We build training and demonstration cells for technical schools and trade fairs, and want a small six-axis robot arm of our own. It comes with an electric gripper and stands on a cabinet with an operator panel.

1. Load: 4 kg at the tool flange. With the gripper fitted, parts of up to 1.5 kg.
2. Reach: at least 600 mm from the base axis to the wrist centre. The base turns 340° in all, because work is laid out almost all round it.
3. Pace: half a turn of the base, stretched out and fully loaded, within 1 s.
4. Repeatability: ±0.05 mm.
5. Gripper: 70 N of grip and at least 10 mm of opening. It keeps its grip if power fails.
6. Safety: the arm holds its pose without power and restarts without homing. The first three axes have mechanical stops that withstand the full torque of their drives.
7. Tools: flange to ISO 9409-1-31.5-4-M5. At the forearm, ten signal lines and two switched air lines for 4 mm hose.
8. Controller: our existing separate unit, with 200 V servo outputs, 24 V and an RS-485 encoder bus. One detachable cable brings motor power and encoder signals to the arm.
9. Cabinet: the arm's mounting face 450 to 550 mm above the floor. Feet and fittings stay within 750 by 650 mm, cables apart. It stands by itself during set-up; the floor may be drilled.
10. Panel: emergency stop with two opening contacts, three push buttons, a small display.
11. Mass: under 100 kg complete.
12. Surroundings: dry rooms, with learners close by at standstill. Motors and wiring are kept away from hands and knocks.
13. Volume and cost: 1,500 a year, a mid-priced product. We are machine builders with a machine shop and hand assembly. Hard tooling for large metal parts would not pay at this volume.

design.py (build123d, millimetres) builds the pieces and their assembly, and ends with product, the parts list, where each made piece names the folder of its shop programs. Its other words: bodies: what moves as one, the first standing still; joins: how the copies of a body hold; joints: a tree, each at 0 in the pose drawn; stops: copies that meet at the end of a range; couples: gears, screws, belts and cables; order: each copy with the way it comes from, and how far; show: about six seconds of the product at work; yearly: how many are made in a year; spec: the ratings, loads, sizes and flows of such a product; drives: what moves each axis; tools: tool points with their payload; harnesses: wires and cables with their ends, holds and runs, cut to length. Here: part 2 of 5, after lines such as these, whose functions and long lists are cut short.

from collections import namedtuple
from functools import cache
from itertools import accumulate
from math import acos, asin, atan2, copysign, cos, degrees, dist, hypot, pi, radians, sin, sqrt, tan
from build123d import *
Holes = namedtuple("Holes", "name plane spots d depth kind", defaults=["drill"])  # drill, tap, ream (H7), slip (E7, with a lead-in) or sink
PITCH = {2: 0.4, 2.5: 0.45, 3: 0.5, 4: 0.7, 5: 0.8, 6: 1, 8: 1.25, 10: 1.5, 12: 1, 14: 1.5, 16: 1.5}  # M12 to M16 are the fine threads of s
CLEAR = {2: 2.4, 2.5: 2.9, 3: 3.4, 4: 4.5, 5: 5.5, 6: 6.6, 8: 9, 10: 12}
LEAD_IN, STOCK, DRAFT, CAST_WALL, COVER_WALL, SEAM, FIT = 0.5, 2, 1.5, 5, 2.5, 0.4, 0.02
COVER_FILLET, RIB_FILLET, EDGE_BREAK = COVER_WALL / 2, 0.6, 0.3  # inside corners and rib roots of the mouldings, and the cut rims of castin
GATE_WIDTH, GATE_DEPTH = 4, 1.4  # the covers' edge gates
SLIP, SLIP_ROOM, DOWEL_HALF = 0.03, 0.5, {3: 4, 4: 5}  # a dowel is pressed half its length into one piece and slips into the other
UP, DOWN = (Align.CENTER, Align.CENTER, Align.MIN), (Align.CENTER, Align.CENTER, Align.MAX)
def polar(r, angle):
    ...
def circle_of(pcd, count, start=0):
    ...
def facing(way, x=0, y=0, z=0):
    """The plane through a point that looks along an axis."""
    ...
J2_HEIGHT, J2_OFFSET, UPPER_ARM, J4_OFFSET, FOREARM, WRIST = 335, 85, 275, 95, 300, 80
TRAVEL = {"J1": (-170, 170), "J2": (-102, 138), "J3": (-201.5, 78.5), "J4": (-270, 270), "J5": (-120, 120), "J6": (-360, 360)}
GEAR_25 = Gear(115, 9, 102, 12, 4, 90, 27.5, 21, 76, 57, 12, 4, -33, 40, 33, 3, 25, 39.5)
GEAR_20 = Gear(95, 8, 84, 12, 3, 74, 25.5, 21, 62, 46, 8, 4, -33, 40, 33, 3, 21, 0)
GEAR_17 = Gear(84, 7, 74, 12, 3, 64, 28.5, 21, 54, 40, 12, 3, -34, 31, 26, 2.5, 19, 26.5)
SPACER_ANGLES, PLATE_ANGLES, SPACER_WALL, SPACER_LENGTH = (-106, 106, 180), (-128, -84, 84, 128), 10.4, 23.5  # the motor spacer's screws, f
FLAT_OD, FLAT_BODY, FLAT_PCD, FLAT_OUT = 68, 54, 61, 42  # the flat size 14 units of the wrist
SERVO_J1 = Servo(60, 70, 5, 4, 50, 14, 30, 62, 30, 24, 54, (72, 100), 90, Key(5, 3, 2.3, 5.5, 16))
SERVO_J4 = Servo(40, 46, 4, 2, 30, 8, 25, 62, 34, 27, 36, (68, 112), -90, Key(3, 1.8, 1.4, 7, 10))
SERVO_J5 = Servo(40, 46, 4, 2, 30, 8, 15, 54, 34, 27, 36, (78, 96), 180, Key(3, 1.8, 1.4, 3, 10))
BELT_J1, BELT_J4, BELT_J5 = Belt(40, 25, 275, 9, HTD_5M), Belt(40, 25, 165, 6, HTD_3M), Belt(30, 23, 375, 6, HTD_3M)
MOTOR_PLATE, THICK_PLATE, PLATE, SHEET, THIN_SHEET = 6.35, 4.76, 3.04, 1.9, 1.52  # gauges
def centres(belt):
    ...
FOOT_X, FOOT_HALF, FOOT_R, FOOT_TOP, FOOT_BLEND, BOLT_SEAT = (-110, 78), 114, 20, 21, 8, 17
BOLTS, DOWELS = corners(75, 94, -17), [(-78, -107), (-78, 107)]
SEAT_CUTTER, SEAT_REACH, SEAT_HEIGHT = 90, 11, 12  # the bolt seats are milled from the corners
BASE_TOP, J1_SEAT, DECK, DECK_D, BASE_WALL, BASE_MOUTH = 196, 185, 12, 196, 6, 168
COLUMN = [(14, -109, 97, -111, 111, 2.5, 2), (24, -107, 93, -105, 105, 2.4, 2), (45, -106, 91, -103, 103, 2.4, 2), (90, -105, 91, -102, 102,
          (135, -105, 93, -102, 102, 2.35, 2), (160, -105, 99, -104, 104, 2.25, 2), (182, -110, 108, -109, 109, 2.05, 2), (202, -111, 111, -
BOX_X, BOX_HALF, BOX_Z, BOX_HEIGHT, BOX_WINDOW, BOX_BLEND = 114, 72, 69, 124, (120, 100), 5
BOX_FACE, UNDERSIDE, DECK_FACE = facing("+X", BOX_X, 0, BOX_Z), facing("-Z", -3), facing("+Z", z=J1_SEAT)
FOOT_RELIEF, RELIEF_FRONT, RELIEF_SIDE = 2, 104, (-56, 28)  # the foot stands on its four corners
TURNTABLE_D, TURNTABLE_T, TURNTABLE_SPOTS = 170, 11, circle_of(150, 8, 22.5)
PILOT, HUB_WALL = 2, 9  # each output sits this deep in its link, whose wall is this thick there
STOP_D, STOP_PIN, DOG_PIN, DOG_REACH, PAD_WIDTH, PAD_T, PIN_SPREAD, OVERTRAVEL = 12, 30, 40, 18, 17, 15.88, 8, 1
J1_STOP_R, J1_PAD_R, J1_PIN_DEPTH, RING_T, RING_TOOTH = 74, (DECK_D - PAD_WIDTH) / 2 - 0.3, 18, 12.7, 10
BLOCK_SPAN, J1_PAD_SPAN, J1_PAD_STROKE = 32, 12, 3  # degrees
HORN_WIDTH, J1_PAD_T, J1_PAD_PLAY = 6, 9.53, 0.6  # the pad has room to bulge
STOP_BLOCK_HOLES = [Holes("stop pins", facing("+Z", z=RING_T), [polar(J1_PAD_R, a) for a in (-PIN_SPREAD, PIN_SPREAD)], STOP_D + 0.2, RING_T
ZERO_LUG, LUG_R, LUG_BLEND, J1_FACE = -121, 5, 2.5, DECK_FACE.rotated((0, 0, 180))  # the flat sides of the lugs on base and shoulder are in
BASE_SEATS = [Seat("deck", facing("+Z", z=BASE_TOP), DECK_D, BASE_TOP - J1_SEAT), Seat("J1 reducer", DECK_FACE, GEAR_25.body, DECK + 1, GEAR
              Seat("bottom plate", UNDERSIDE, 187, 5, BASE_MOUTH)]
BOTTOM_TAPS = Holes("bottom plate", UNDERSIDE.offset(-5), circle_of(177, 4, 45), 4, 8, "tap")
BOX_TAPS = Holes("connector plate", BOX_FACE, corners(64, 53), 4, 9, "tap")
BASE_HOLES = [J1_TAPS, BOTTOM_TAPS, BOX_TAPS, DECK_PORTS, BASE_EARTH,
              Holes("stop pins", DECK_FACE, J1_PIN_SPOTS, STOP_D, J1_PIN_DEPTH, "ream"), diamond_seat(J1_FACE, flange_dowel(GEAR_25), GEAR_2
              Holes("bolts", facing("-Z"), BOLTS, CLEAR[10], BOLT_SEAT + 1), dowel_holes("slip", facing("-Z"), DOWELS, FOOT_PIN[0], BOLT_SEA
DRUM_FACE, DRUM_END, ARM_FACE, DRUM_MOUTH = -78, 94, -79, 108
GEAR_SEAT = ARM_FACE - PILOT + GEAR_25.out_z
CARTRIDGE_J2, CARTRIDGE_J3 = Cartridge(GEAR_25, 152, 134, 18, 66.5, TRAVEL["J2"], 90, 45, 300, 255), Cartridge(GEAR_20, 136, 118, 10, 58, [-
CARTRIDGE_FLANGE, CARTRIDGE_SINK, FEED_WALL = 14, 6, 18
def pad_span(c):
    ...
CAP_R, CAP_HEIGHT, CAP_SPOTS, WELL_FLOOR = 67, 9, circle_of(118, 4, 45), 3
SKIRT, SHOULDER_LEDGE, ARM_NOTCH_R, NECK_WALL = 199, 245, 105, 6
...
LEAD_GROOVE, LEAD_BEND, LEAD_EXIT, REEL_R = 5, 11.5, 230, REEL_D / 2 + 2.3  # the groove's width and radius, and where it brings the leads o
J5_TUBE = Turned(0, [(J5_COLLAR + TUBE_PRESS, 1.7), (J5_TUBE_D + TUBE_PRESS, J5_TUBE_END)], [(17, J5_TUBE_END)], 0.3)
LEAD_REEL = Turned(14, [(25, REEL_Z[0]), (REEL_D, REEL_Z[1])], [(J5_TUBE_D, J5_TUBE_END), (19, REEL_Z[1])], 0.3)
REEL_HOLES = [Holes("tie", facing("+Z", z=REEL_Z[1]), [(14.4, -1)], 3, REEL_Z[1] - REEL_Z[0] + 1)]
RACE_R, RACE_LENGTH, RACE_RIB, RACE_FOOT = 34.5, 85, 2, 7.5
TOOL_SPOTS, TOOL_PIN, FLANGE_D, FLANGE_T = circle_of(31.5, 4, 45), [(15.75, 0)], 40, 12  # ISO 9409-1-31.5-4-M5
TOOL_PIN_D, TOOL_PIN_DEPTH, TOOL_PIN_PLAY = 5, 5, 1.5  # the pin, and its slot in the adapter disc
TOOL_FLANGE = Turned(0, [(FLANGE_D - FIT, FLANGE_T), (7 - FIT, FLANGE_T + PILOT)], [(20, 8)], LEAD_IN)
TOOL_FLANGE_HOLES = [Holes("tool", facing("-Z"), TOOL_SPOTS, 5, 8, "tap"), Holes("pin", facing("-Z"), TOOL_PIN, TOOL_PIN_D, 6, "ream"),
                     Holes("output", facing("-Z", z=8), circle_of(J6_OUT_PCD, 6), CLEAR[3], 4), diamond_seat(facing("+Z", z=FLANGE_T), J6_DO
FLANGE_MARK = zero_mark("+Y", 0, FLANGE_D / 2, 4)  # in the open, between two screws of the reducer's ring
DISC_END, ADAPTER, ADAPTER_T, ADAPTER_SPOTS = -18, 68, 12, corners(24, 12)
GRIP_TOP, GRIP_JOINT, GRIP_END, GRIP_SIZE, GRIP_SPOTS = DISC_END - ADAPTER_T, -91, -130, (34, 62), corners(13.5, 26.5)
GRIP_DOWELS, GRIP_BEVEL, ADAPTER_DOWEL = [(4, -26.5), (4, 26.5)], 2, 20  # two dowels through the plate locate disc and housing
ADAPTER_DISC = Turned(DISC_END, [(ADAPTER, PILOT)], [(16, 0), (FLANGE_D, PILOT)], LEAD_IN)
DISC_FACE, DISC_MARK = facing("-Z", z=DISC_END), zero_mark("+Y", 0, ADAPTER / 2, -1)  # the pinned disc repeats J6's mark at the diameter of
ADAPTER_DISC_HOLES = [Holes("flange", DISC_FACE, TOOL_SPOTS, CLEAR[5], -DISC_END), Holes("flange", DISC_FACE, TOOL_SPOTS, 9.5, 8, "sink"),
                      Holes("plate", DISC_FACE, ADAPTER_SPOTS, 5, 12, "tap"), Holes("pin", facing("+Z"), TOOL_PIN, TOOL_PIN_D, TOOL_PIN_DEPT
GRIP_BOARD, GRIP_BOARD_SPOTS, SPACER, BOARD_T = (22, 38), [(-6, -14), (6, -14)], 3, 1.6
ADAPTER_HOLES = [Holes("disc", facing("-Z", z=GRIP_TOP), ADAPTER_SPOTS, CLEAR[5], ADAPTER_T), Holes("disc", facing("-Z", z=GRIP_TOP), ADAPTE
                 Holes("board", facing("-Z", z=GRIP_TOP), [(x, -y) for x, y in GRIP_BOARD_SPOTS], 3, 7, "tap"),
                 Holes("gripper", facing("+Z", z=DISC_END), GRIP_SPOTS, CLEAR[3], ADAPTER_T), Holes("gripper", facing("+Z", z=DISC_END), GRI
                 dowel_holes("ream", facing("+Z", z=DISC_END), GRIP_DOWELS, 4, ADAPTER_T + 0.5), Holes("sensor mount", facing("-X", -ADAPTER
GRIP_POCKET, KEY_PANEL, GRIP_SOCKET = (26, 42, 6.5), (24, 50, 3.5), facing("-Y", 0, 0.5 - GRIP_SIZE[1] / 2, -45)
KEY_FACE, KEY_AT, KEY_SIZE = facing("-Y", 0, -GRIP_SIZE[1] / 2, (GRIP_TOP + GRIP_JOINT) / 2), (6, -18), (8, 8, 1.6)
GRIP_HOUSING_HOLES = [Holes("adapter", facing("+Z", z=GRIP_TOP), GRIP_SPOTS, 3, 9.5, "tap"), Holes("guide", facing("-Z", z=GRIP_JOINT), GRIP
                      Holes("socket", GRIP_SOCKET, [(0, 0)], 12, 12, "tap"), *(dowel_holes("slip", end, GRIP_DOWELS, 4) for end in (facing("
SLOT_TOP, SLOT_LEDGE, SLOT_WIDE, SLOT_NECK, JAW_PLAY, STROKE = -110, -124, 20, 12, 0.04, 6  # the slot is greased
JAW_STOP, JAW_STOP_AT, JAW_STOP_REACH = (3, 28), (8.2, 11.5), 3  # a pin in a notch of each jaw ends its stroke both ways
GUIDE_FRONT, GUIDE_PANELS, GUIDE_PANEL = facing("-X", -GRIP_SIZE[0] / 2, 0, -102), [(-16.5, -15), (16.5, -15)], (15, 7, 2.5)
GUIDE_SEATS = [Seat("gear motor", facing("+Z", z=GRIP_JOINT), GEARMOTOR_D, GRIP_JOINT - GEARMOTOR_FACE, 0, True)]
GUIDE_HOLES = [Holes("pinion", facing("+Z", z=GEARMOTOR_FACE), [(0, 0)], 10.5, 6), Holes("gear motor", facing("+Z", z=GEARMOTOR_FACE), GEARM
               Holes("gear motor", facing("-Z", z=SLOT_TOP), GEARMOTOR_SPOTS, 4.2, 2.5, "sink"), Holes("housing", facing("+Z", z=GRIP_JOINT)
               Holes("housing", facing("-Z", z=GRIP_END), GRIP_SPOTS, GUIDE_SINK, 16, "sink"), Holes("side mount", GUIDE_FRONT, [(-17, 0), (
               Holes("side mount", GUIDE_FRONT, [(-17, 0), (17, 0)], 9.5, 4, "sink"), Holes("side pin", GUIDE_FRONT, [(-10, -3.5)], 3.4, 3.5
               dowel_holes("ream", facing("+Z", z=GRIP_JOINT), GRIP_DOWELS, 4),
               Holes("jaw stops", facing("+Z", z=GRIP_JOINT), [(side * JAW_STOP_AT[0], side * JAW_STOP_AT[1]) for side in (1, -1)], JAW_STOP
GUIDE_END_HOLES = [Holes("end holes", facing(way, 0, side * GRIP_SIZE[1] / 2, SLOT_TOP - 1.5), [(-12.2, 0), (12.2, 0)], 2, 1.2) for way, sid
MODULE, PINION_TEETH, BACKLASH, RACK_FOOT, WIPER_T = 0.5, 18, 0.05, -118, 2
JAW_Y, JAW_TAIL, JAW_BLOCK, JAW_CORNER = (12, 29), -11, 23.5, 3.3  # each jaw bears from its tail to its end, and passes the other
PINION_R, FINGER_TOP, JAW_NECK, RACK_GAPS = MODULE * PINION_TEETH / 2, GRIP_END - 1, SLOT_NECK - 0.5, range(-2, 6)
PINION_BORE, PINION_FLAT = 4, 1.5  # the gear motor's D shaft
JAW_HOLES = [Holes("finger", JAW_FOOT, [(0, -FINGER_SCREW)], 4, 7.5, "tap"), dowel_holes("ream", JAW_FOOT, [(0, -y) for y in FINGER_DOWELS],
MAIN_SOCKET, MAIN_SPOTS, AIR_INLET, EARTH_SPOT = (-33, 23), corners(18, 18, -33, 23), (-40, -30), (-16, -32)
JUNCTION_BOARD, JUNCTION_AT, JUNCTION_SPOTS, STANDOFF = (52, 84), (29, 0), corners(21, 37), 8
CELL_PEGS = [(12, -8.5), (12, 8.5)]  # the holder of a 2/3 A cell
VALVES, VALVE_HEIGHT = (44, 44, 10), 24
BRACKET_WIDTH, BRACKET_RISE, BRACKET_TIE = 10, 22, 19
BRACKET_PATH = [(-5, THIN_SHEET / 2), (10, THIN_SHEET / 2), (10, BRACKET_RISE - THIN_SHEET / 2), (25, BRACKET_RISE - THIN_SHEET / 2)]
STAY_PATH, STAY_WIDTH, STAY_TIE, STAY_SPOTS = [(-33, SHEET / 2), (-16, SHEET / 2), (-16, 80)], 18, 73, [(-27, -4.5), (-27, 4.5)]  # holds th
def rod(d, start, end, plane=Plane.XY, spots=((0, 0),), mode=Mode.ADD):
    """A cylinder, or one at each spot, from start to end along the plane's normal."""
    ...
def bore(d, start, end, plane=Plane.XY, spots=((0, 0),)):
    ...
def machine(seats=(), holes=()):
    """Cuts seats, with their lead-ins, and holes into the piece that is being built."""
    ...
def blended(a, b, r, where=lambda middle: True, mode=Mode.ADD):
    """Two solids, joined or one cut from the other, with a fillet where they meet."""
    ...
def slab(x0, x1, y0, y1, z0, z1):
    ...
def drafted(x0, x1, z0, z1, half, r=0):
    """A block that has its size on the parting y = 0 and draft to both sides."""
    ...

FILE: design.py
def oval(z, x0, x1, y0, y1, front, back, wall=0):
    """A level section; front and back say how full it is (2 is an ellipse)."""
    points = []
    for c, s in circle_of(2, 24, 7.5):
        n = back if c > 0 else front
        r = (abs(c) ** n + abs(s) ** n) ** (-1 / n)
        points.append(Vector((x0 + x1) / 2 + ((x1 - x0) / 2 - wall) * r * c, (y0 + y1) / 2 + ((y1 - y0) / 2 - wall) * r * s, z))
    return Wire([Edge.make_spline(points, periodic=True, parameters=list(range(25)))])


def wells(spots, height, m, floor=WELL_FLOOR, foot=0):
    """A cover's screw bosses, and the recesses in them for the heads."""
    r, lean = m + 0.4, tan(radians(1))
    return ([Solid.make_cone(r + 1.8, r + 1.8 + height * lean, height, Plane((x, y, foot))) for x, y in spots],
            [Solid.make_cone(r, r + height * lean, height, Plane((x, y, foot + floor))) for x, y in spots])


def cover_form(skin, room, spots, m, foot=0):
    """A cover on z = 0 whose screws are sunk in wells: its outside as one solid, its hollow, and its screw holes."""
    bosses, recesses = wells(spots, 60, m, foot=foot)
    with BuildPart() as outside:
        add(skin)
        add(recesses, mode=Mode.SUBTRACT)
    with BuildPart() as hollow:
        add(room)
        add(bosses, mode=Mode.SUBTRACT)
    return outside.part, hollow.part, [Solid.make_cylinder(CLEAR[m] / 2, WELL_FLOOR, Plane((x, y, foot))) for x, y in spots]


def cover(outside, hollow, holes):
    with BuildPart() as shell:
        add(outside)
        add(hollow, mode=Mode.SUBTRACT)
        add(holes, mode=Mode.SUBTRACT)
    return shell.part


def drum(flare):
    """A joint's barrel along y: flared toward the upper arm, drafted toward its cap."""
    with BuildPart() as barrel:
        with BuildSketch():
            with BuildLine():
                Spline(*flare)
                Polyline(flare[-1], (CAP_R + 0.5, DRUM_END + STOCK), (0, DRUM_END + STOCK), (0, flare[0][1]), flare[0])
            make_face()
        revolve(axis=Axis.Y)
    return barrel.part


def drum_room(c, flare, x=0, z=0):
    """The barrel's core, with a print at each end. The mouth is cast thick, so that its risers feed the cartridge's seat, and is then milled out."""
    seat, mouth, lip, inner = GEAR_SEAT + CARTRIDGE_FLANGE, flare[0][0] - FEED_WALL, c.pcd / 2 - 8, flare[-1][0] - CAST_WALL
    with BuildPart() as room:
        with BuildSketch(Plane((x, 0, z))):
            Polygon((0, DRUM_FACE - 22), (mouth - 1, DRUM_FACE - 22), (mouth, DRUM_FACE), (mouth, seat - STOCK), (lip, seat - STOCK), (lip, seat + 12), (inner + 1, seat + 22),
                    (CAP_R - CAST_WALL + 1, DRUM_END - 18), (DRUM_MOUTH / 2, DRUM_END - 13), (DRUM_MOUTH / 2 - 1.5, DRUM_END + 22), (0, DRUM_END + 22), align=None)
        revolve(axis=Axis((x, 0, z), (0, 1, 0)))
    return room.part


# ---------------------------------------------------------------- base

def seat_centres():
    return [(x + copysign(1, x) * dx, y + copysign(1, y) * dy) for x, y in BOLTS for dx, dy in [polar(SEAT_CUTTER / 2 - SEAT_REACH - 4 * (x < 0), 55)]]


@cache
def base_blank():
    with BuildPart() as limits:  # the foot's outline, and the column's top
        with BuildSketch(Plane.XY.offset(-8)), Locations((sum(FOOT_X) / 2, 0)):
            RectangleRounded(FOOT_X[1] - FOOT_X[0] + 4, 2 * FOOT_HALF, FOOT_R + 2)
        extrude(amount=48)
        add(drafted(FOOT_X[0] - 1.5, FOOT_X[1] + 1.5, -20, 60, FOOT_HALF + 1), mode=Mode.INTERSECT)
        add(drafted(-130, 130, 32, BASE_TOP + 4.5, 130))
    with BuildPart() as box:
        add(drafted(30, BOX_X + 3.5, BOX_Z - BOX_HEIGHT / 2 - 2, BOX_Z + BOX_HEIGHT / 2 + 2, BOX_HALF))
        fillet([e for e in box.edges() if abs(e.center().Y) > BOX_HALF - 1 and abs(e.center().Z - BOX_Z) > 10], 8)
    with BuildPart() as lug:  # zero mark of J1
        with BuildSketch(Plane.XZ) as side:
            Polygon((-100, 158), (-100, BASE_TOP + 3), (ZERO_LUG, BASE_TOP + 3), (ZERO_LUG, 186), align=None)
            fillet(side.vertices().sort_by_distance((ZERO_LUG, 186, 0))[0], 20)
        extrude(amount=14, dir=(0, -1, 0), taper=4)
        fillet([e for e in lug.edges().group_by(Axis.Y)[0] if e.center().X < -102 and e.center().Z < BASE_TOP], LUG_R)
    column = blended(Solid.make_loft([oval(*row) for row in COLUMN]), lug.part.solid(), LUG_BLEND)
    with BuildPart() as body:
        add(blended(column, drafted(-140, 140, -4.5, FOOT_TOP + 1, 140).solid(), FOOT_BLEND))
        add(limits.part, mode=Mode.INTERSECT)
    with BuildPart() as blank:
        add(blended(body.part.solid(), box.part.solid(), BOX_BLEND, lambda middle: middle.Z > BOX_Z))
    return blank.part


@cache
def base_core():
    with BuildPart() as core:
        add(Solid.make_loft([oval(*row, wall=BASE_WALL) for row in COLUMN]))
        add(slab(-130, 130, -130, 130, 19, J1_SEAT - DECK), mode=Mode.INTERSECT)
        add(slab(-130, 10 - J1_PAD_R, -22, 22, J1_SEAT - J1_PIN_DEPTH - 1, J1_SEAT), mode=Mode.SUBTRACT)  # boss of the stop pins
        rod(BASE_MOUTH, -22, 30, UNDERSIDE)
        rod(GEAR_25.body - 6, J1_SEAT - DECK - 1, BASE_TOP)
        rod(DECK_D - 2 * STOCK, J1_SEAT + STOCK, BASE_TOP + 30)
        with BuildSketch(BOX_FACE.offset(30)):
            RectangleRounded(*BOX_WINDOW, 10)
        extrude(amount=100, dir=(-1, 0, 0))
    return core.part


def make_base():
    with BuildPart() as base:
        add(base_blank())
        add(base_core(), mode=Mode.SUBTRACT)
        add(slab(-130, BOX_X, -130, 130, 0, BASE_TOP), mode=Mode.INTERSECT)
        add([slab(-130, 100, -RELIEF_FRONT / 2, RELIEF_FRONT / 2, 0, FOOT_RELIEF), slab(*RELIEF_SIDE, -130, 130, 0, FOOT_RELIEF)], mode=Mode.SUBTRACT)
        bore(SEAT_CUTTER, BOLT_SEAT, BOLT_SEAT + SEAT_HEIGHT, spots=seat_centres())
        machine(BASE_SEATS, BASE_HOLES)
    return base.part


# ---------------------------------------------------------------- shoulder

@cache
def shoulder_blank():
    (mouth, face), (throat, notch) = SHOULDER_DRUM[:2]
    with BuildPart() as barrel:  # overlong, so that the blend runs all round the neck
        with BuildSketch(Plane((-J2_OFFSET, 0, J2_HEIGHT))):
            with BuildLine():
                side = Spline((mouth + 2, -120), *SHOULDER_DRUM, (CAP_R + 2.8, DRUM_END / 2), (CAP_R, 110))
                Polyline(side @ 1, (0, 110), (0, -120), side @ 0)
            make_face()
        revolve(axis=Axis((-J2_OFFSET, 0, J2_HEIGHT), (0, 1, 0)))
    with BuildPart() as lug:  # zero mark of J1
        with BuildSketch(Plane.XZ) as flank:
            Polygon((-85, SKIRT - 4), (-85, 262), (ZERO_LUG, 218), (ZERO_LUG, SKIRT - 4), align=None)
            fillet(flank.vertices().sort_by_distance((ZERO_LUG, 218, 0))[0], 20)
        extrude(amount=18, dir=(0, 1, 0), taper=4)
        fillet([e for e in lug.edges().group_by(Axis.Y)[-1] if e.center().X < -90 and e.center().Z > SKIRT], LUG_R)
    with BuildPart() as blank:
        add(blended(Solid.make_loft([oval(*row) for row in NECK]), barrel.part.solid(), 14))
        add(drafted(-200, 130, SKIRT - 4.5, 450, 130), mode=Mode.INTERSECT)
        add(Solid.make_cone(CAP_R + 3, CAP_R + 5, 20, facing("+Y", -J2_OFFSET, DRUM_END + STOCK, J2_HEIGHT)), mode=Mode.SUBTRACT)
        with BuildSketch(Plane.YZ):  # the upper arm sweeps over this ledge
            Polygon((-130, SHOULDER_LEDGE - 3), (DRUM_FACE + 3, SHOULDER_LEDGE), (DRUM_FACE + 3, 300), (-130, 300), align=None)
        extrude(amount=150, both=True, mode=Mode.SUBTRACT)
        add(Solid.make_cone(ARM_NOTCH_R, ARM_NOTCH_R + 2, 60, facing("-Y", -J2_OFFSET, notch, J2_HEIGHT)), mode=Mode.SUBTRACT)  # notch under its barrel
        add(Solid.make_cone(throat, mouth, notch - face, facing("-Y", -J2_OFFSET, notch, J2_HEIGHT)))
        add(lug.part)
        with BuildSketch(SHOULDER_PAD):
            SlotOverall(OVAL[0] + 2, OVAL[1] + 2)
        extrude(amount=14, dir=-SHOULDER_PAD.z_dir, taper=-15)
    return blank.part


@cache
def shoulder_core():
    with BuildPart() as core:
        add(Solid.make_loft([oval(*row) for row in NECK_ROOM]))
        add(slab(-200, 200, -130, DRUM_FACE + 9, SHOULDER_LEDGE - 7, 400), mode=Mode.SUBTRACT)
        bore(2 * (ARM_NOTCH_R + NECK_WALL), -DRUM_FACE - 20, 130, facing("-Y", -J2_OFFSET, 0, J2_HEIGHT))
        bore(160, 30, 130, facing("-Y", -J2_OFFSET, 0, J2_HEIGHT))
        add(drum_room(CARTRIDGE_J2, SHOULDER_DRUM, -J2_OFFSET, J2_HEIGHT))
        add(Solid.make_cone(10, 7, 5, Plane((-J1_STOP_R, 0, NECK_ROOM[0][0] - 1))), mode=Mode.SUBTRACT)  # boss over the stop dog
        rod(128, SKIRT, 232)
        rod(TURNTABLE_D - 2 * STOCK, SKIRT - 30, SHOULDER_SEAT - STOCK)
    return core.part


def make_shoulder():
    with BuildPart() as shoulder:
        add(shoulder_blank())
        add(shoulder_core(), mode=Mode.SUBTRACT)
        add(slab(-200, 200, -200, 200, 0, SKIRT), mode=Mode.SUBTRACT)
        bore(2 * ARM_R[0] + 4, 0, 5, facing("-Y", -J2_OFFSET, DRUM_FACE, J2_HEIGHT))
        bore(2 * CAP_R + 6, 0, 5, facing("+Y", -J2_OFFSET, DRUM_END, J2_HEIGHT))
        machine(SHOULDER_SEATS, [*SHOULDER_HOLES, *SHOULDER_PAD_HOLES, SHOULDER_MARK])
    return shoulder.part


@cache
def drum_cap_form():
    def dome(wall):
        with BuildPart() as body:
            Cone(CAP_R - wall, CAP_R - wall - 0.6, CAP_HEIGHT - wall, align=UP)
            fillet(body.edges().sort_by(Axis.Z)[-1], 5 - wall)
        return body.part

    gate_land = slab(-GATE_WIDTH / 2 - 1, GATE_WIDTH / 2 + 1, CAP_R - 1, CAP_R + 0.1, 0, GATE_DEPTH + 0.5)  # the gate is cut off on this flat
    return cover_form(dome(0) + gate_land, dome(COVER_WALL), CAP_SPOTS, 4)


def make_drum_cap():
    return cover(*drum_cap_form())


# ---------------------------------------------------------------- upper arm

def arm_plane(at_j2, at_j3):
    return Plane((0, -at_j2, 0), (1, 0, 0), (0, -UPPER_ARM, at_j2 - at_j3))


COVER_SEAT = arm_plane(*ARM_SEAM)
ARM_COVER_TAPS = Holes("covers", COVER_SEAT, COVER_SPOTS["lower"] + COVER_SPOTS["upper"], 4, 9, "tap")


def arm_section(at_j2, at_j3, low, high, waist):
    """The arm's outline, seen along its axes, at one depth."""
    def outline(low, high, waist):
        insets = [(low + waist) / 2, waist, waist, (high + waist) / 2]
        back, front = [(x - i, z) for (x, z), i in zip(ARM_BACK, insets)], [(x + i, z) for (x, z), i in zip(ARM_FRONT, insets[::-1])]
        return [*back[2:], *((x, z + UPPER_ARM) for a in range(0, 181, 30) for x, z in [polar(ARM_R[1] - high, a)]),
                *front, *(polar(ARM_R[0] - low, a) for a in range(180, 361, 30)), *back[:2]]

    widest = outline(0, 0, 0)
    run = [0, *accumulate(dist(a, b) / 50 for a, b in zip(widest, widest[1:] + widest[:1]))]
    plane = arm_plane(at_j2, at_j3)
    return Wire([Edge.make_spline([plane.from_local_coords(p) for p in outline(low, high, waist)], periodic=True, parameters=run)])


def arm_loft(rows):
    return Solid.make_loft([arm_section(*row) for row in rows])


def horseshoe(r, angles, length):
    """An arc about J2 that runs on toward the elbow in two tangents."""
    front, back = (Vector(polar(r, a)) for a in angles)
    with BuildSketch() as outline:
        with BuildLine():
            ThreePointArc(front, (0, -r), back)
            Polyline(back, back + Vector(polar(length, angles[1] + 90)), front + Vector(polar(length, angles[0] - 90)), front)
        make_face()
    return outline.sketch


def scoop(wall=0):
    """The U-shaped hollow in the outer face, which fades out toward the elbow; drawn on the covers' seat."""
    floor = Pos(0, 0, ARM_CROWN - SCOOP_DEPTH - wall) * Rot(2.3, 0, 0)
    with BuildPart() as hollow:
        extrude(-(floor * Pos(0, 0, 12) * horseshoe(SCOOP_R + 12 + wall / 2, SCOOP_SIDES, 215)).face(), amount=12, taper=45)
        fillet(hollow.faces().filter_by(Plane(floor)).sort_by(Axis.Z)[0].edges().sort_by(Axis.Y)[:-1], COVER_FILLET + wall)
    return hollow.part


def cover_field(which, grow=0, below=0, above=30):
    """What lies above the seat of one cover."""
    a, b, c = COVER_EDGES[which]
    way, far = (1, -120) if which == "lower" else (-1, UPPER_ARM + 120)
    with BuildPart() as field:
        for height, lean in ((-below, 0), (above, copysign(above / 40, grow))):
            edge = [(x, z + way * (grow + lean)) for x, z in (a, b, c)]
            with BuildSketch(COVER_SEAT.offset(height)):
                with BuildLine():
                    ThreePointArc(*edge)
                    Polyline(edge[2], (110, edge[2][1]), (110, far), (-110, far), (-110, edge[0][1]), edge[0])
                make_face()
        loft(ruled=True)
    return field.part


@cache
def upper_arm_blank():
    with BuildPart() as blank:
        add(arm_loft(ARM_OUTER))
        add(COVER_SEAT * scoop(), mode=Mode.SUBTRACT)
        add([cover_field("lower"), cover_field("upper")], mode=Mode.SUBTRACT)
        add(arm_loft(ARM_INNER))
        for x, y, z in ARM_BOSSES:  # fixing points for outside cables; they grow out of the wall
            with BuildSketch(facing("-Y", x, y, z)):
                Circle(8.5)
            with BuildSketch(facing("-Y", x, -ARM_OUTER[0][0] - 1, z)):
                Circle(9.5)
            loft()
    return blank.part


@cache
def upper_arm_core():
    with BuildPart() as core:
        add(arm_loft(ARM_ROOM))
        add([cover_field(which, CAST_WALL + 1, 7) for which in COVER_EDGES], mode=Mode.SUBTRACT)
        for g, z in ((GEAR_25, 0), (GEAR_20, UPPER_ARM)):  # hubs
            add(Solid.make_cone(g.out_d / 2 + 18, g.out_d / 2 + 8, 8, facing("-Y", 0, HUB_FACE + 6, z)), mode=Mode.SUBTRACT)
        add([Solid.make_cone(18, 12, 21, facing("-Y", x, ARM_FACE - 1, z)) for x, z in DOG_SPOTS], mode=Mode.SUBTRACT)  # bosses of the stop dogs
        for (x, z), d in ARM_WINDOWS:
            add(Solid.make_cone(d / 2 + 1, d / 2 - 1, 70, facing("-Y", x, -130, z)))
    return core.part


def make_upper_arm():
    with BuildPart() as arm:
        add(upper_arm_blank())
        add(upper_arm_core(), mode=Mode.SUBTRACT)
        add(slab(-120, 120, ARM_FACE, 0, -120, 400), mode=Mode.SUBTRACT)
        machine(ARM_SEATS, [*ARM_HOLES, ARM_COVER_TAPS, *ARM_MARKS])
    return arm.part


@cache
def arm_cover_form(which):
    to_seat = COVER_SEAT.location.inverse()
    with BuildPart() as skin:
        add(to_seat * arm_loft(ARM_OUTER[-3:]))
        add(to_seat * cover_field(which, -2 * SEAM, 2), mode=Mode.INTERSECT)
        add(scoop(), mode=Mode.SUBTRACT)
    with BuildPart() as room:
        add(to_seat * arm_loft(ARM_COVER_ROOM))
        add(scoop(COVER_WALL), mode=Mode.SUBTRACT)
        add(to_seat * cover_field(which, -2 * SEAM - COVER_WALL, 2, ARM_CROWN - COVER_WALL), mode=Mode.INTERSECT)
        fillet([e for e in room.edges() if e.center().Z > 0], COVER_FILLET)
    return cover_form(skin.part, room.part, COVER_SPOTS[which], 4)


def make_lower_arm_cover():
    return cover(*arm_cover_form("lower"))


def make_upper_arm_cover():
    return cover(*arm_cover_form("upper"))


# ---------------------------------------------------------------- elbow

def elbow_section(plane, half, bottom, top, across, up, wall=0):
    """A box section with bevelled, rounded corners and a slight ridge, above and below, for draft."""
    half, bottom, top, across, up = half - wall, bottom + wall, top - wall, across - 0.6 * wall, up - 0.45 * wall
    side = [(half - 0.6 * across, bottom + 1.2), (half, bottom + 0.7 * up), (half, top - up), (half - across, top - 1.2)]
    with BuildSketch() as section:
        Polygon((0, bottom), *side, (0, top), *((-y, z) for y, z in side[::-1]), align=None)
        fillet([v for v in section.vertices() if abs(v.X) > 1], 8 - 0.8 * wall)
    return plane * section.wire()


def cable_hood(wall=0):  # leads the harness from the drum's far end into the box
    with BuildPart() as hood:
        for y, width, top in ((38, 70, 132), (84 - wall, 56, 80)):
            with BuildSketch(facing("-Y", 0, y, (top - wall + 20) / 2)):
                RectangleRounded(width - 2 * wall, top - wall - 20, 18 - wall)
        loft()
    return hood.part


def chin_outline(wall=0):
    """Drawn on the rear face."""
    with BuildSketch() as outline, Locations((0, CHIN_FOOT + CHIN_HEIGHT / 2 - J4_OFFSET)):
        RectangleRounded(2 * (CHIN_HALF - wall), CHIN_HEIGHT - 2 * wall, CHIN_R - wall)
    return outline.sketch

@cache
def elbow_blank():
    with BuildPart() as chin:
        add(drafted(20, ELBOW_BACK + 3, CHIN_FOOT - 0.5, CHIN_FOOT + CHIN_HEIGHT, CHIN_HALF))
        fillet([e for e in chin.edges().filter_by(Axis.X) if abs(e.center().Y) > 1 and e.center().Z < CHIN_FOOT + 1], CHIN_R)
    with BuildPart() as blank:
        add(blended(Solid.make_loft([elbow_section(facing("+X", x, 0, J4_OFFSET), *row) for x, *row in ELBOW_BOX]), drum(ELBOW_DRUM).solid(), 10))
        add(drafted(ELBOW_FRONT - 3.5, ELBOW_BACK + 3.5, 0, 200, 100) + slab(-100, 100, -100, 100, -100, ELBOW_REAR_FOOT), mode=Mode.INTERSECT)
        add(cable_hood())
        add(chin.part)
        with BuildSketch(ELBOW_PAD.offset(-7)):
            SlotOverall(OVAL[0] + 8, OVAL[1] + 8)
        extrude(amount=7 + STOCK, taper=20)
    return blank.part


@cache
def elbow_core():
    front = facing("-X", 0, 0, J4_OFFSET)
    with BuildPart() as core:
        add(Solid.make_loft([elbow_section(facing("+X", x, 0, J4_OFFSET), *row, wall=CAST_WALL) for x, *row in ELBOW_BOX]))
        add(slab(J4_SEAT + 12, ELBOW_BACK - 8, -60, 60, 0, 200), mode=Mode.INTERSECT)
        bore(148, 32, 100, Plane.XZ)
        add(drum_room(CARTRIDGE_J3, ELBOW_DRUM))
        add(cable_hood(CAST_WALL))
        extrude(ELBOW_REAR.offset(25) * chin_outline(CAST_WALL + 0.5), amount=-75)  # the J4 motor lies in this trough
        add([slab(-48, -30, -27, 27, 38, 60), slab(-62, -30, -12, 12, 45, 60)])  # room under the J4 motor plate and belt
        rod(58, 60, 130, front)
        rod(GEAR_17.od - 1, -J4_SEAT + STOCK, 140, front)
        with BuildSketch(ELBOW_REAR.offset(30)), Locations((0, -4)):
            RectangleRounded(68, 80, 7)
        extrude(amount=-45)
    return core.part


def make_elbow_housing():
    with BuildPart() as elbow:
        add(elbow_blank())
        add(elbow_core(), mode=Mode.SUBTRACT)
        add(slab(ELBOW_FRONT, 100, DRUM_FACE, DRUM_END, -100, 200), mode=Mode.INTERSECT)
        add(slab(ELBOW_BACK, 100, -90, 90, ELBOW_REAR_FOOT, 200), mode=Mode.SUBTRACT)
        add(slab(ELBOW_BACK, 100, -CHIN_HALF - STOCK, CHIN_HALF + STOCK, CHIN_FOOT - STOCK, J4_OFFSET), mode=Mode.SUBTRACT)
        add(ELBOW_PAD * slab(-29, 40, -30, 30, 0, 10), mode=Mode.SUBTRACT)
        machine(ELBOW_SEATS, ELBOW_HOLES + ELBOW_MARKS)
    return elbow.part


@cache
def elbow_cap_form():
    def chin(wall):
        with BuildPart() as swelling:
            extrude(chin_outline(wall), amount=CHIN_END - wall, taper=DRAFT)
            fillet(swelling.edges().group_by(Axis.Z)[-1], 8 - wall)
        return swelling.part

    skin = Solid.make_loft([elbow_section(Plane.XY.offset(z), *row) for z, *row in ELBOW_CAP])
    room = Solid.make_loft([elbow_section(Plane.XY.offset(z - drop), *row, wall=wall) for (z, *row), drop, wall in zip(ELBOW_CAP, (0.5, 0.5, 1.2, COVER_WALL), (2.5, 2.5, 2.3, 1.5))])
    return cover_form(blended(skin, chin(0).solid(), COVER_FILLET, lambda middle: middle.Z > 1), room + chin(COVER_WALL), ELBOW_CAP_TAPS.spots, 4)


def make_elbow_cap():
    return cover(*elbow_cap_form())


# ---------------------------------------------------------------- fork and wrist

def fork_outline(inset, rear):
    """The fork seen along J5."""
    slope = degrees(atan2(FORK_HALF - FORK_R, FOREARM + FORK_BACK))
    x, z = polar(FORK_R - inset, 90 + slope)
    half = z + (FOREARM + FORK_BACK - rear - x) * tan(radians(slope))
    with BuildSketch() as outline:
        with BuildLine():
            ThreePointArc((x - FOREARM, z), (-FOREARM - FORK_R + inset, 0), (x - FOREARM, -z))
            Polyline((x - FOREARM, -z), (FORK_BACK - rear, -half), (FORK_BACK - rear, half), (x - FOREARM, z))
        make_face()
    return outline.sketch


def wrist_sweep(wall=0):
    """The room between the cheeks: the wrist's barrel, and its neck at both ends of its travel."""
    half = FORK_GAP + wall
    with BuildPart() as room:
        rod(2 * (WRIST_R + 2 + wall), -half, half, facing("-Y", -FOREARM))
        add(slab(-FOREARM - 75, -FOREARM, -half, half, -75, 75))
        for side in (1, -1):
            c, s = polar(1, 180 - TRAVEL["J5"][1])
            with BuildSketch(Plane((-FOREARM, 0, 0), (s, 0, -side * c), (c, 0, side * s))) as neck:
                Rectangle(2 * half + 2, 2 * half)
                fillet(neck.vertices().group_by(Axis.X)[-1], 28 + wall)
            extrude(amount=100)
    return room.part


@cache
def fork_blank():
    lean = FORK_SEAM * tan(radians(DRAFT))
    with BuildPart() as blank:
        extrude(Plane.XZ * fork_outline(-lean, -lean - STOCK), amount=FORK_SEAM, both=True, taper=DRAFT)
        for way, y in (("-Y", -FORK_SEAM), ("+Y", FORK_SEAM)):  # the covers close over these steps
            extrude(facing(way, 0, y) * fork_outline(FORK_STEP - STOCK, FORK_STEP - STOCK), amount=FORK_FACE + STOCK - FORK_SEAM, taper=DRAFT)
    return blank.part


@cache
def fork_core():
    hub = FORK_BACK - PILOT - FORK_HUB - STOCK
    with BuildPart() as core:
        with BuildSketch(Plane.XZ) as room:
            Polygon((hub, -41), (hub, 45), (-177, 45), (-179, 37), (-262, 37), (-262, -41), align=None)
            fillet(room.vertices(), 3)
        extrude(amount=FORK_SEAM - 3, both=True)
        add(wrist_sweep(CAST_WALL), mode=Mode.SUBTRACT)
        bore(FORK_CAP_D + 8, -4, FORK_CAP_ROOM, FORK_CAP_SEAT)  # boss round the front cap
        with BuildSketch(Plane.XZ), Locations((J5_MOTOR_X, J5_MOTOR_Z - 0.5)):  # the J5 motor lies through both cheeks
            RectangleRounded(44, 43, 5)
        extrude(amount=70, both=True)
        with BuildSketch(Plane.XZ), Locations((-178, -6)):  # way in for valves and wiring
            RectangleRounded(98, 68, 8)
        extrude(amount=70)
        rod(FORK_PORT, -8, FORK_CAP_ROOM + 10, FORK_CAP_SEAT)
        add(wrist_sweep())
    return core.part


def make_fork():
    hub = FORK_BACK - PILOT - FORK_HUB
    with BuildPart() as fork:
        add(fork_blank())
        add(fork_core(), mode=Mode.SUBTRACT)
        add(slab(-400, FORK_BACK, -FORK_FACE, FORK_FACE, -60, 60), mode=Mode.INTERSECT)
        with BuildSketch(FORK_NEAR, FORK_FAR):  # the covers' steps are milled
            add(fork_outline(-5, -5))
            add(fork_outline(FORK_STEP, FORK_STEP), mode=Mode.SUBTRACT)
        extrude(amount=FORK_SEAM - FORK_FACE, mode=Mode.SUBTRACT)
        with BuildSketch(Plane.XZ.offset(-25)):  # seats of the J4 screws and of the valves, milled through the near window
            with Locations((hub - 8, 0)):
                SlotCenterToCenter(48, 16, 90)
            with Locations((VALVE_FACE.origin.X, VALVE_FACE.origin.Z + 8)):
                SlotCenterToCenter(VALVES[0] + 2, 16)
        extrude(amount=80, mode=Mode.SUBTRACT)
        with BuildSketch(SERVICE_FACE):
            RectangleRounded(SERVICE_PLATE[0] + 1, SERVICE_PLATE[1] + 1, 4.5)
        extrude(amount=10, mode=Mode.SUBTRACT)
        machine(FORK_SEATS, FORK_HOLES + FORK_MARKS)
    return fork.part


@cache
def fork_cap_form():
    """A round cup whose face follows the wall between the cheeks."""
    def body(wall):
        with BuildPart() as cup:
            with BuildSketch():
                Circle(FORK_CAP_D / 2 - 0.05 - wall)
                with Locations((0, -FORK_CAP_FLAT)):
                    Rectangle(FORK_CAP_D, COVER_WALL, align=(Align.CENTER, Align.MAX), mode=Mode.SUBTRACT)
            extrude(amount=FORK_CAP_ROOM, taper=0.6)
            add(FORK_CAP_SEAT.location.inverse() * wrist_sweep(wall), mode=Mode.SUBTRACT)
        return cup.part

    with BuildPart() as hollow:
        add(body(COVER_WALL))
        fillet([e for e in hollow.edges() if e.bounding_box().min.Z > 1], COVER_FILLET)
    return body(0), hollow.part, []


def make_fork_cap():
    outside, hollow, _ = fork_cap_form()
    with BuildPart() as cap:
        add(outside)
        add(hollow, mode=Mode.SUBTRACT)
    return cap.part


def bulge(wall):
    """The near cover's swelling over the J5 encoder."""
    with BuildPart() as swelling:
        for (height, front, rear, low, high), drop in zip(BULGE, (0, wall)):
            with BuildSketch(Plane.XY.offset(height - drop)) as section, Locations(((front + rear) / 2, (low + high) / 2)):
                Rectangle(rear - front - 2 * wall, high - low - 2 * wall)
                fillet(section.vertices().group_by(Axis.X)[0], (high - low) / 2 - wall - 1)
                fillet(section.vertices().group_by(Axis.X)[-1], 8 - wall)
        loft()
        fillet(swelling.edges().group_by(Axis.Z)[-1], 4 - wall)
    return swelling.part


def race_rib():
    """The wall along which the J6 leads roll."""
    with BuildPart() as rib:
        with BuildSketch(Plane((RACE_LENGTH / 2 - FOREARM, 0, RACE_FOOT))) as foot:
            SlotCenterToCenter(RACE_LENGTH, 2 * (RACE_R + RACE_RIB))
            SlotCenterToCenter(RACE_LENGTH, 2 * RACE_R, mode=Mode.SUBTRACT)
            split(bisect_by=Plane.YZ.offset(RACE_LENGTH / 2), keep=Keep.BOTTOM)
            fillet(foot.vertices().group_by(Axis.X)[-1], 0.4 * RACE_RIB)
        extrude(amount=FORK_COVERS["near"][0] - RACE_FOOT, taper=-0.6)
    return rib.part


@cache
def fork_cover_form(which):
    height, radius = FORK_COVERS[which]

    def body(wall):
        with BuildPart() as shell:
            extrude(fork_outline(wall, wall), amount=height - wall, taper=DRAFT)
            fillet(shell.edges().group_by(Axis.Z)[-1].sort_by(Axis.X)[:-1], radius - wall)
            fillet(shell.faces().sort_by(Axis.X)[-1].edges().sort_by(Axis.Z)[1:], 4 - wall)
        return blended(shell.part.solid(), bulge(wall).solid(), 3 + wall) if which == "near" else shell.part

    room = blended(body(COVER_WALL).solid(), race_rib().solid(), RIB_FILLET, mode=Mode.SUBTRACT) if which == "near" else body(COVER_WALL)
    return cover_form(body(0), room, FORK_COVER_SPOTS, 3, FORK_FACE - FORK_RIM)


def make_near_fork_cover():
    return cover(*fork_cover_form("near"))


def make_far_fork_cover():
    return cover(*fork_cover_form("far"))


@cache
def wrist_blank():
    with BuildPart() as blank:
        rod(FLAT_OD - 0.6, 0, NECK_END + 4, facing("-X"))
        add(drafted(-NECK_END - 3, 10, -50, 50, 50), mode=Mode.INTERSECT)
        with BuildSketch(Plane.XZ):
            Circle(WRIST_R)
        extrude(amount=WRIST_HALF + STOCK, both=True, taper=DRAFT)
    return blank.part


@cache
def wrist_core():
    with BuildPart() as core:
        rod(2 * (WRIST_R - 4.5), WRIST_ROOM[0], WRIST_ROOM[1], facing("+Y"))
        fillet(core.edges().filter_by(GeomType.CIRCLE), 3)
        add(Solid.make_cylinder(24, NECK_END + 25, facing("-X")) & slab(-100, 0, *WRIST_ROOM, -50, 50))
    return core.part


def make_wrist_body():
    with BuildPart() as wrist:
        add(wrist_blank())
        add(wrist_core(), mode=Mode.SUBTRACT)
        add(slab(-NECK_END, 50, -WRIST_HALF, WRIST_HALF, -50, 50), mode=Mode.INTERSECT)
        machine(WRIST_SEATS, WRIST_HOLES + WRIST_MARKS)
    return wrist.part


# ---------------------------------------------------------------- turned pieces

def contour(t, side):
    """(radius, z) along the outside (side 1) or the bore (-1), with every projecting corner chamfered."""
    steps, points, z0 = t.outside if side > 0 else t.inside, [], t.start
    for k, (d, z1) in enumerate(steps):
        r, cut = d / 2, d / 2 - side * t.edge
        free_below = k == 0 or side * (d - steps[k - 1][0]) > 0
        free_above = side * (d - steps[k + 1][0]) > 0 if k + 1 < len(steps) else z1 == t.outside[-1][1]
        points += [(cut, z0), (r, z0 + t.edge)] if free_below else [(r, z0)]
        points += [(r, z1 - t.edge), (cut, z1)] if free_above else [(r, z1)]
        z0 = z1
    return points


def turned(t, holes=()):
    outside, inside = contour(t, 1), contour(t, -1)
    floor = [(0, outside[-1][1]), (0, inside[-1][1])] if inside[-1][1] < outside[-1][1] else []
    with BuildPart() as piece:
        with BuildSketch(Plane.XZ):
            Polygon(*outside, *floor, *inside[::-1], align=None)
        revolve(axis=Axis.Z)
        machine(holes=holes)
    return piece.part


def groove_side(p, off=0):
    """One side of a groove on the x axis, or a line this far off it: its root, both ends of its flank, and where it meets the rim."""
    t, rim = p.tooth, tip_d(p.teeth, p.tooth) / 2
    root, flank, across = Vector(rim - t.depth + t.root_r, 0), Vector(polar(1, t.flank)), Vector(polar(1, t.flank + 90))
    start = root + across * (t.root_r + t.tip_r)
    tip = start + flank * (sqrt(start.dot(flank) ** 2 - start.length**2 + (rim - t.tip_r) ** 2) - start.dot(flank))
    spots = root - Vector(t.root_r - off, 0), root + across * (t.root_r - off), tip - across * (t.tip_r + off), tip.normalized() * (rim + off)
    return [(v.X, v.Y) for v in spots]


def pulley(p):
    root, low, high, rim = groove_side(p)
    with BuildPart() as wheel:
        add(turned(p.blank, p.holes))
        with BuildSketch(mode=Mode.PRIVATE) as groove:
            with BuildLine():
                RadiusArc(root, low, p.tooth.root_r)
                Line(low, high)
                RadiusArc(high, rim, -p.tooth.tip_r)
                Polyline(rim, (rim[0] + 1, rim[1]), (rim[0] + 1, 0))
                mirror(about=Plane.XZ)
            make_face()
        with BuildSketch(Plane.XY.offset(p.face[0])), PolarLocations(0, p.teeth):
            add(groove.sketch)
        extrude(amount=p.face[1] - p.face[0], mode=Mode.SUBTRACT)
        if p.key:
            add(slab(0, p.blank.inside[0][0] / 2 + p.key.hub, -p.key.width / 2, p.key.width / 2, 0, 30), mode=Mode.SUBTRACT)
    return wheel.part


def spacer_ring(g):
    with BuildPart() as spacer:
        add(turned(motor_spacer(g), motor_spacer_holes(g)))
        split(bisect_by=Plane.YZ.offset(spacer_end(g)), keep=Keep.BOTTOM)
    return spacer.part


def make_j1_motor_spacer():
    return spacer_ring(GEAR_25)


def make_j4_motor_spacer():
    return spacer_ring(GEAR_17)


def make_rotor_spacer():
    return turned(ROTOR_SPACER)


def make_tube_support():
    return turned(TUBE_SUPPORT, TUBE_SUPPORT_HOLES)


def make_j5_guide_tube():
    return turned(J5_TUBE)


def lead_groove():
    with BuildSketch() as groove:
        SlotArc(Edge.make_circle(LEAD_BEND, Plane((REEL_R - LEAD_BEND, 0, 0)), 0, 160), LEAD_GROOVE)
    return groove.sketch


def make_lead_reel():
    with BuildPart() as reel:
        add(turned(LEAD_REEL, REEL_HOLES))
        extrude(REEL_HOLES[0].plane * lead_groove(), amount=LEAD_GROOVE, dir=(0, 0, -1), mode=Mode.SUBTRACT)
    return reel.part


def make_turntable():
    return turned(TURNTABLE, TURNTABLE_HOLES)


def make_j2_motor_housing():
    return turned(motor_housing(CARTRIDGE_J2), motor_housing_holes(CARTRIDGE_J2))


def make_j3_motor_housing():
    return turned(motor_housing(CARTRIDGE_J3), motor_housing_holes(CARTRIDGE_J3))


@cache
def make_rotor_shaft():
    with BuildPart() as shaft:
        add(turned(ROTOR_SHAFT, ROTOR_SHAFT_HOLES))
        with Locations((0, 0, BACK_WALL - 1)), PolarLocations(SHAFT_FLATS / 2 + 2, 2):  # flats that drive the brake disc
            Box(4, 20, 30, align=DOWN, mode=Mode.SUBTRACT)
    return shaft.part


def make_j1_guide_tube():
    return turned(J1_TUBE)


def make_drum_guide_tube():
    return turned(DRUM_TUBE)


def make_j4_guide_tube():
    return turned(J4_TUBE)


def make_j1_pulley():
    return pulley(J1_PULLEY)


def make_j1_motor_pulley():
    return pulley(J1_MOTOR_PULLEY)


def make_j4_pulley():
    return pulley(J4_PULLEY)


def make_j4_motor_pulley():
    return pulley(J4_MOTOR_PULLEY)


def make_j5_pulley():
    return pulley(J5_PULLEY)


def make_j5_motor_pulley():
    return pulley(J5_MOTOR_PULLEY)


def make_journal():
    return turned(JOURNAL, JOURNAL_HOLES)


def make_tool_flange():
    return turned(TOOL_FLANGE, [*TOOL_FLANGE_HOLES, FLANGE_MARK])


# ---------------------------------------------------------------- hard stops

def arc_band(r, span, width=PAD_WIDTH):
    """A stretch of a ring, with radial ends."""
    outer, inner = ([polar(r + side * width / 2, a) for a in (-span / 2, 0, span / 2)] for side in (1, -1))
    with BuildSketch() as band:
        with BuildLine():
            ThreePointArc(*outer)
            Line(outer[2], inner[2])
            ThreePointArc(*inner[::-1])
            Line(inner[0], outer[0])
        make_face()
    return band.sketch


def stop_pad(c):
    with BuildPart() as pad:
        extrude(arc_band(c.stop_r, pad_span(c)), amount=PAD_T, dir=(0, 0, 1))
        bore(STOP_D, 0, PAD_T, spots=[polar(c.stop_r, a) for a in (-c.spread, c.spread)])
    return pad.part


def make_j1_stop_pad():
    with BuildPart() as pad:
        extrude(arc_band(J1_PAD_R + HORN_WIDTH / 2, J1_PAD_SPAN, PAD_WIDTH - HORN_WIDTH - J1_PAD_PLAY), amount=J1_PAD_T, dir=(0, 0, 1))
    return pad.part


def make_stop_block():
    with BuildPart() as block:
        with BuildSketch():
            add(arc_band(J1_PAD_R, BLOCK_SPAN))
            add(arc_band(J1_PAD_R - (PAD_WIDTH - HORN_WIDTH) / 2, BLOCK_SPAN + 2 * (J1_PAD_SPAN - J1_PAD_STROKE), HORN_WIDTH))
        extrude(amount=RING_T)
        machine(holes=STOP_BLOCK_HOLES)
    return block.part


def make_j2_stop_pad():
    return stop_pad(CARTRIDGE_J2)


def make_j3_stop_pad():
    return stop_pad(CARTRIDGE_J3)


def make_stop_ring():
    tip = J1_STOP_R - STOP_D / 2
    with BuildPart() as slider:
        with BuildSketch() as outline:
            add(arc_band(J1_PAD_R, 360 - BLOCK_SPAN - 2 * J1_PAD_SPAN))
            with Locations((tip, 0)):
                Rectangle(J1_PAD_R - tip, RING_TOOTH, align=(Align.MIN, Align.CENTER))
            fillet([v for v in outline.vertices() if v.X > 0], 2)
            fillet([v for v in outline.vertices() if v.X < 0], 0.5)
        extrude(amount=RING_T)
    return slider.part


# ---------------------------------------------------------------- plates and brackets

def motor_spots(servo, x=0):
    return [(x + u, v) for u, v in circle_of(servo.pcd, servo.screws, 45)]


def plate_taps(m, spots, thickness=PLATE):
    return Holes("taps", facing("+Z", z=thickness), spots, m, thickness + 2 * PITCH[m], "tap")


SERVICE_T = 6.35
J1_PLATE_HOLES = [plate_taps(SERVO_J1.m, motor_spots(SERVO_J1, centres(BELT_J1)), MOTOR_PLATE), plate_taps(4, STAY_SPOTS, MOTOR_PLATE)]
J4_PLATE_HOLES, J5_PLATE_HOLES = [plate_taps(SERVO_J4.m, motor_spots(SERVO_J4, centres(BELT_J4)), MOTOR_PLATE)], [plate_taps(SERVO_J5.m, motor_spots(SERVO_J5), THICK_PLATE)]
CONNECTOR_HOLES = [plate_taps(3, MAIN_SPOTS + [(x + JUNCTION_AT[0], y) for x, y in JUNCTION_SPOTS]), plate_taps(4, [EARTH_SPOT]), plate_taps(12, [AIR_INLET])]
SERVICE_HOLES = [plate_taps(5, AIR_PORTS, SERVICE_T), plate_taps(12, [USER_SOCKET], SERVICE_T), Holes("screws", facing("+Z", z=SERVICE_T), SERVICE_SPOTS, CLEAR[3], SERVICE_T)]


def motor_plate(g, servo, belt, back, opening, holes):
    """Carries a motor beside its reducer; the slots let it slide to tighten the belt, and the harness's plugs pass the opening"""
    x, half, wide = centres(belt), servo.side / 2, g.post_r + 6.5
    with BuildPart() as plate:
        with BuildSketch() as outline:
            Polygon((-back, -wide), (14, -wide), (x + half + 1, -half - 1), (x + half + 1, half + 1), (14, wide), (-back, wide), align=None)
            fillet(outline.vertices(), 4)
            SlotOverall(*opening, rotation=90, mode=Mode.SUBTRACT)
            with Locations((x, 0)):
                Circle(servo.pilot / 2 + 0.15, mode=Mode.SUBTRACT)
            with Locations(*spacer_spots(g, PLATE_ANGLES)):
                SlotCenterToCenter(SLOT_TRAVEL, CLEAR[4], mode=Mode.SUBTRACT)
        extrude(amount=MOTOR_PLATE)
        machine(holes=holes)
    return plate.part


def make_j1_motor_plate():
    return motor_plate(GEAR_25, SERVO_J1, BELT_J1, 36, (46, 26), J1_PLATE_HOLES)


def make_j4_motor_plate():
    return motor_plate(GEAR_17, SERVO_J4, BELT_J4, 23, (34, 22), J4_PLATE_HOLES)


def make_j5_motor_plate():
    with BuildPart() as plate:
        with BuildSketch():
            RectangleRounded(43, 42, 4)
            RectangleRounded(69, 16, 4)
            Circle(SERVO_J5.pilot / 2 + 0.15, mode=Mode.SUBTRACT)
            with Locations(*J5_PLATE_SPOTS):
                SlotCenterToCenter(SLOT_TRAVEL, CLEAR[4], mode=Mode.SUBTRACT)
        extrude(amount=THICK_PLATE)
        machine(holes=J5_PLATE_HOLES)
    return plate.part


def make_bottom_plate():
    with BuildPart() as plate:
        rod(186, 0, SHEET)
        bore(CLEAR[4], 0, SHEET, spots=BOTTOM_TAPS.spots)
    return plate.part


def make_connector_plate():
    with BuildPart() as plate:
        with BuildSketch():
            RectangleRounded(2 * BOX_HALF - 1, BOX_HEIGHT - 1, 8)
        extrude(amount=PLATE)
        bore(CLEAR[4], 0, PLATE, spots=BOX_TAPS.spots)
        bore(35, 0, PLATE, spots=[MAIN_SOCKET])
        machine(holes=CONNECTOR_HOLES)
    return plate.part


def make_service_plate():
    with BuildPart() as plate:
        with BuildSketch():
            RectangleRounded(*SERVICE_PLATE, 4)
        extrude(amount=SERVICE_T)
        machine(holes=SERVICE_HOLES)
    return plate.part

def make_oval_plate():
    with BuildPart() as plate:
        with BuildSketch():
            SlotOverall(*OVAL)
        extrude(amount=THIN_SHEET)
        bore(CLEAR[4], 0, THIN_SHEET, spots=OVAL_SPOTS)
    return plate.part


def folded(path, thickness, radii):
    """The section of a sheet whose middle follows the path, with these inner radii at its corners."""
    with BuildSketch() as section:
        with BuildLine() as middle:
            Polyline(*path)
            for corner, r in zip(path[1:], radii):
                fillet(middle.vertices().sort_by_distance((*corner, 0))[0], r + thickness / 2)
        sides = [middle.wire().offset_2d(thickness / 2, side=side, closed=False) for side in (Side.LEFT, Side.RIGHT)]
        ends = [Edge.make_line(*(side.vertices().sort_by_distance((*end, 0))[0] for side in sides)) for end in (path[0], path[-1])]
        add(Face(Wire([*sides[0].edges(), *sides[1].edges(), *ends])))
    return section.sketch


@cache
def make_cable_bracket():
    with BuildPart() as bracket:
        extrude(Plane.XZ * folded(BRACKET_PATH, THIN_SHEET, [THIN_SHEET] * 2), amount=BRACKET_WIDTH / 2, both=True)
        bore(CLEAR[4], 0, THIN_SHEET)
        bore(4, 0, BRACKET_RISE, spots=[(BRACKET_TIE, side * BRACKET_WIDTH / 2) for side in (-1, 1)])  # notches keep the tie on
    return bracket.part


def make_harness_stay():
    with BuildPart() as stay:
        extrude(Plane.XZ * folded(STAY_PATH, SHEET, [SHEET]), amount=STAY_WIDTH / 2, both=True)
        bore(CLEAR[4], 0, SHEET, spots=STAY_SPOTS)
        bore(6, -SHEET, SHEET, facing("+X", STAY_PATH[1][0], 0, STAY_TIE), [(side * STAY_WIDTH / 2, 0) for side in (-1, 1)])  # notches keep the tie on
    return stay.part


def make_j4_stay():
    with BuildPart() as stay:
        extrude(Plane.XZ * folded(J4_STAY_PATH, THIN_SHEET, [THIN_SHEET]), amount=J4_STAY_WIDTH / 2, both=True)
        bore(CLEAR[4], 0, THIN_SHEET, spots=[(J4_STAY_SCREW, 0)])
        bore(4, -THIN_SHEET, THIN_SHEET, facing("+X", J4_STAY_PATH[1][0], 0, J4_STAY_TIE), [(side * J4_STAY_WIDTH / 2, 0) for side in (-1, 1)])  # notches keep the ties on
    return stay.part


def board(size, spots):
    with BuildPart() as laminate:
        with BuildSketch():
            RectangleRounded(*size, 4)
        extrude(amount=BOARD_T)
        bore(3.2, 0, BOARD_T, spots=spots)
    return laminate.part


def make_junction_board():
    return board(JUNCTION_BOARD, JUNCTION_SPOTS + CELL_PEGS)


# ---------------------------------------------------------------- gripper

def make_gripper_board():
    return board(GRIP_BOARD, GRIP_BOARD_SPOTS)


def tool_pin_slot():
    """The flange's spigot centres the disc, so the pin's hole is drawn out along the radius"""
    with BuildSketch() as slot, Locations(*TOOL_PIN):
        SlotCenterToCenter(TOOL_PIN_PLAY, TOOL_PIN_D + SLIP)
    return slot.sketch


def make_adapter_disc():
    with BuildPart() as disc:
        add(turned(ADAPTER_DISC, [*ADAPTER_DISC_HOLES, DISC_MARK]))
        extrude(tool_pin_slot(), amount=-TOOL_PIN_DEPTH, mode=Mode.SUBTRACT)
    return disc.part


def make_adapter_plate():
    with BuildPart() as plate:
        with BuildSketch(Plane.XY.offset(GRIP_TOP)):
            RectangleRounded(ADAPTER, ADAPTER, 1)
        extrude(amount=ADAPTER_T)
        machine(holes=ADAPTER_HOLES)
    return plate.part


def grip_outline():
    with BuildSketch() as outline:
        Rectangle(*GRIP_SIZE)
        chamfer(outline.vertices(), GRIP_BEVEL)
    return outline.sketch


def make_gripper_housing():
    with BuildPart() as housing:
        with BuildSketch(Plane.XY.offset(GRIP_JOINT)):
            add(grip_outline())
            RectangleRounded(*GRIP_POCKET, mode=Mode.SUBTRACT)
        extrude(amount=GRIP_TOP - GRIP_JOINT)
        with BuildSketch(KEY_FACE):
            RectangleRounded(*KEY_PANEL)
        extrude(amount=-0.5, mode=Mode.SUBTRACT)
        with BuildSketch(KEY_FACE), Locations(KEY_AT):
            RectangleRounded(*KEY_SIZE)
        extrude(amount=-1, mode=Mode.SUBTRACT)
        machine(holes=GRIP_HOUSING_HOLES)
    return housing.part


def make_jaw_guide():
    with BuildPart() as guide:
        with BuildSketch(Plane.XY.offset(GRIP_END)):
            add(grip_outline())
        extrude(amount=GRIP_JOINT - GRIP_END)
        add([slab(-SLOT_WIDE / 2, SLOT_WIDE / 2, -40, 40, SLOT_LEDGE, SLOT_TOP), slab(-SLOT_NECK / 2, SLOT_NECK / 2, -40, 40, GRIP_END, SLOT_LEDGE)], mode=Mode.SUBTRACT)
        with BuildSketch(GUIDE_FRONT), Locations(*GUIDE_PANELS):
            RectangleRounded(*GUIDE_PANEL)
        extrude(amount=-0.5, mode=Mode.SUBTRACT)
        machine(GUIDE_SEATS, GUIDE_HOLES + GUIDE_END_HOLES)
    return guide.part


def jaw_outline():
    """The jaw in the slot, from above: its head fills the slot, and its tail, which carries the rack, runs along one side."""
    wide, rack = SLOT_WIDE / 2 - JAW_PLAY, PINION_R - MODULE
    spots = [(wide, JAW_TAIL), (wide, JAW_Y[1]), (-wide, JAW_Y[1]), (-wide, JAW_BLOCK), (0.3 - rack, JAW_BLOCK), (0.3 - rack, JAW_Y[0]), (rack, JAW_Y[0]), (rack, JAW_TAIL)]
    with BuildSketch() as outline:
        Polygon(*spots, align=None)
        fillet([outline.vertices().sort_by_distance((*spots[k], 0))[0] for k in (4, 6, 7)], JAW_CORNER)
    return outline.sketch


def stop_notch():
    with BuildSketch() as notch, Locations((JAW_STOP_AT[0] - 1.8, JAW_STOP_AT[1] - JAW_STOP[0] / 2)):
        RectangleRounded(8, JAW_STOP[0] + STROKE, 1.6, align=Align.MIN)
    return notch.sketch


@cache
def make_jaw():
    foot, top, pitch = SLOT_LEDGE + JAW_PLAY, SLOT_TOP - JAW_PLAY, pi * MODULE
    with BuildPart() as jaw:
        extrude(Pos(0, 0, foot - 0.3) * jaw_outline(), amount=top - foot + 0.3)
        add(slab(-SLOT_WIDE, SLOT_WIDE, JAW_TAIL, JAW_Y[1], foot, top) + slab(-JAW_NECK / 2, JAW_NECK / 2, *JAW_Y, FINGER_TOP, foot), mode=Mode.INTERSECT)
        add(slab(-JAW_NECK / 2, JAW_NECK / 2, *JAW_Y, FINGER_TOP, foot - 0.3))
        extrude(Pos(0, 0, SLOT_TOP) * stop_notch(), amount=-JAW_STOP_REACH - 0.5, mode=Mode.SUBTRACT)
        root, mouth = (pitch / 4 + k * MODULE * tan(radians(20)) for k in (-1.25, 1))
        with BuildSketch(Plane.XY.offset(foot)), Locations(*((PINION_R, k * pitch) for k in RACK_GAPS)):
            Polygon((-MODULE, -mouth), (1.25 * MODULE, -root), (1.25 * MODULE, root), (-MODULE, mouth), align=None)
        extrude(amount=top - foot, mode=Mode.SUBTRACT)
        machine(holes=JAW_HOLES)
    return jaw.part


def d_shaft(play, start, end):
    with BuildPart() as shaft:
        rod(PINION_BORE - play, start, end)
        add(slab(PINION_FLAT - play / 2, PINION_BORE, -PINION_BORE, PINION_BORE, start, end), mode=Mode.SUBTRACT)
    return shaft.part
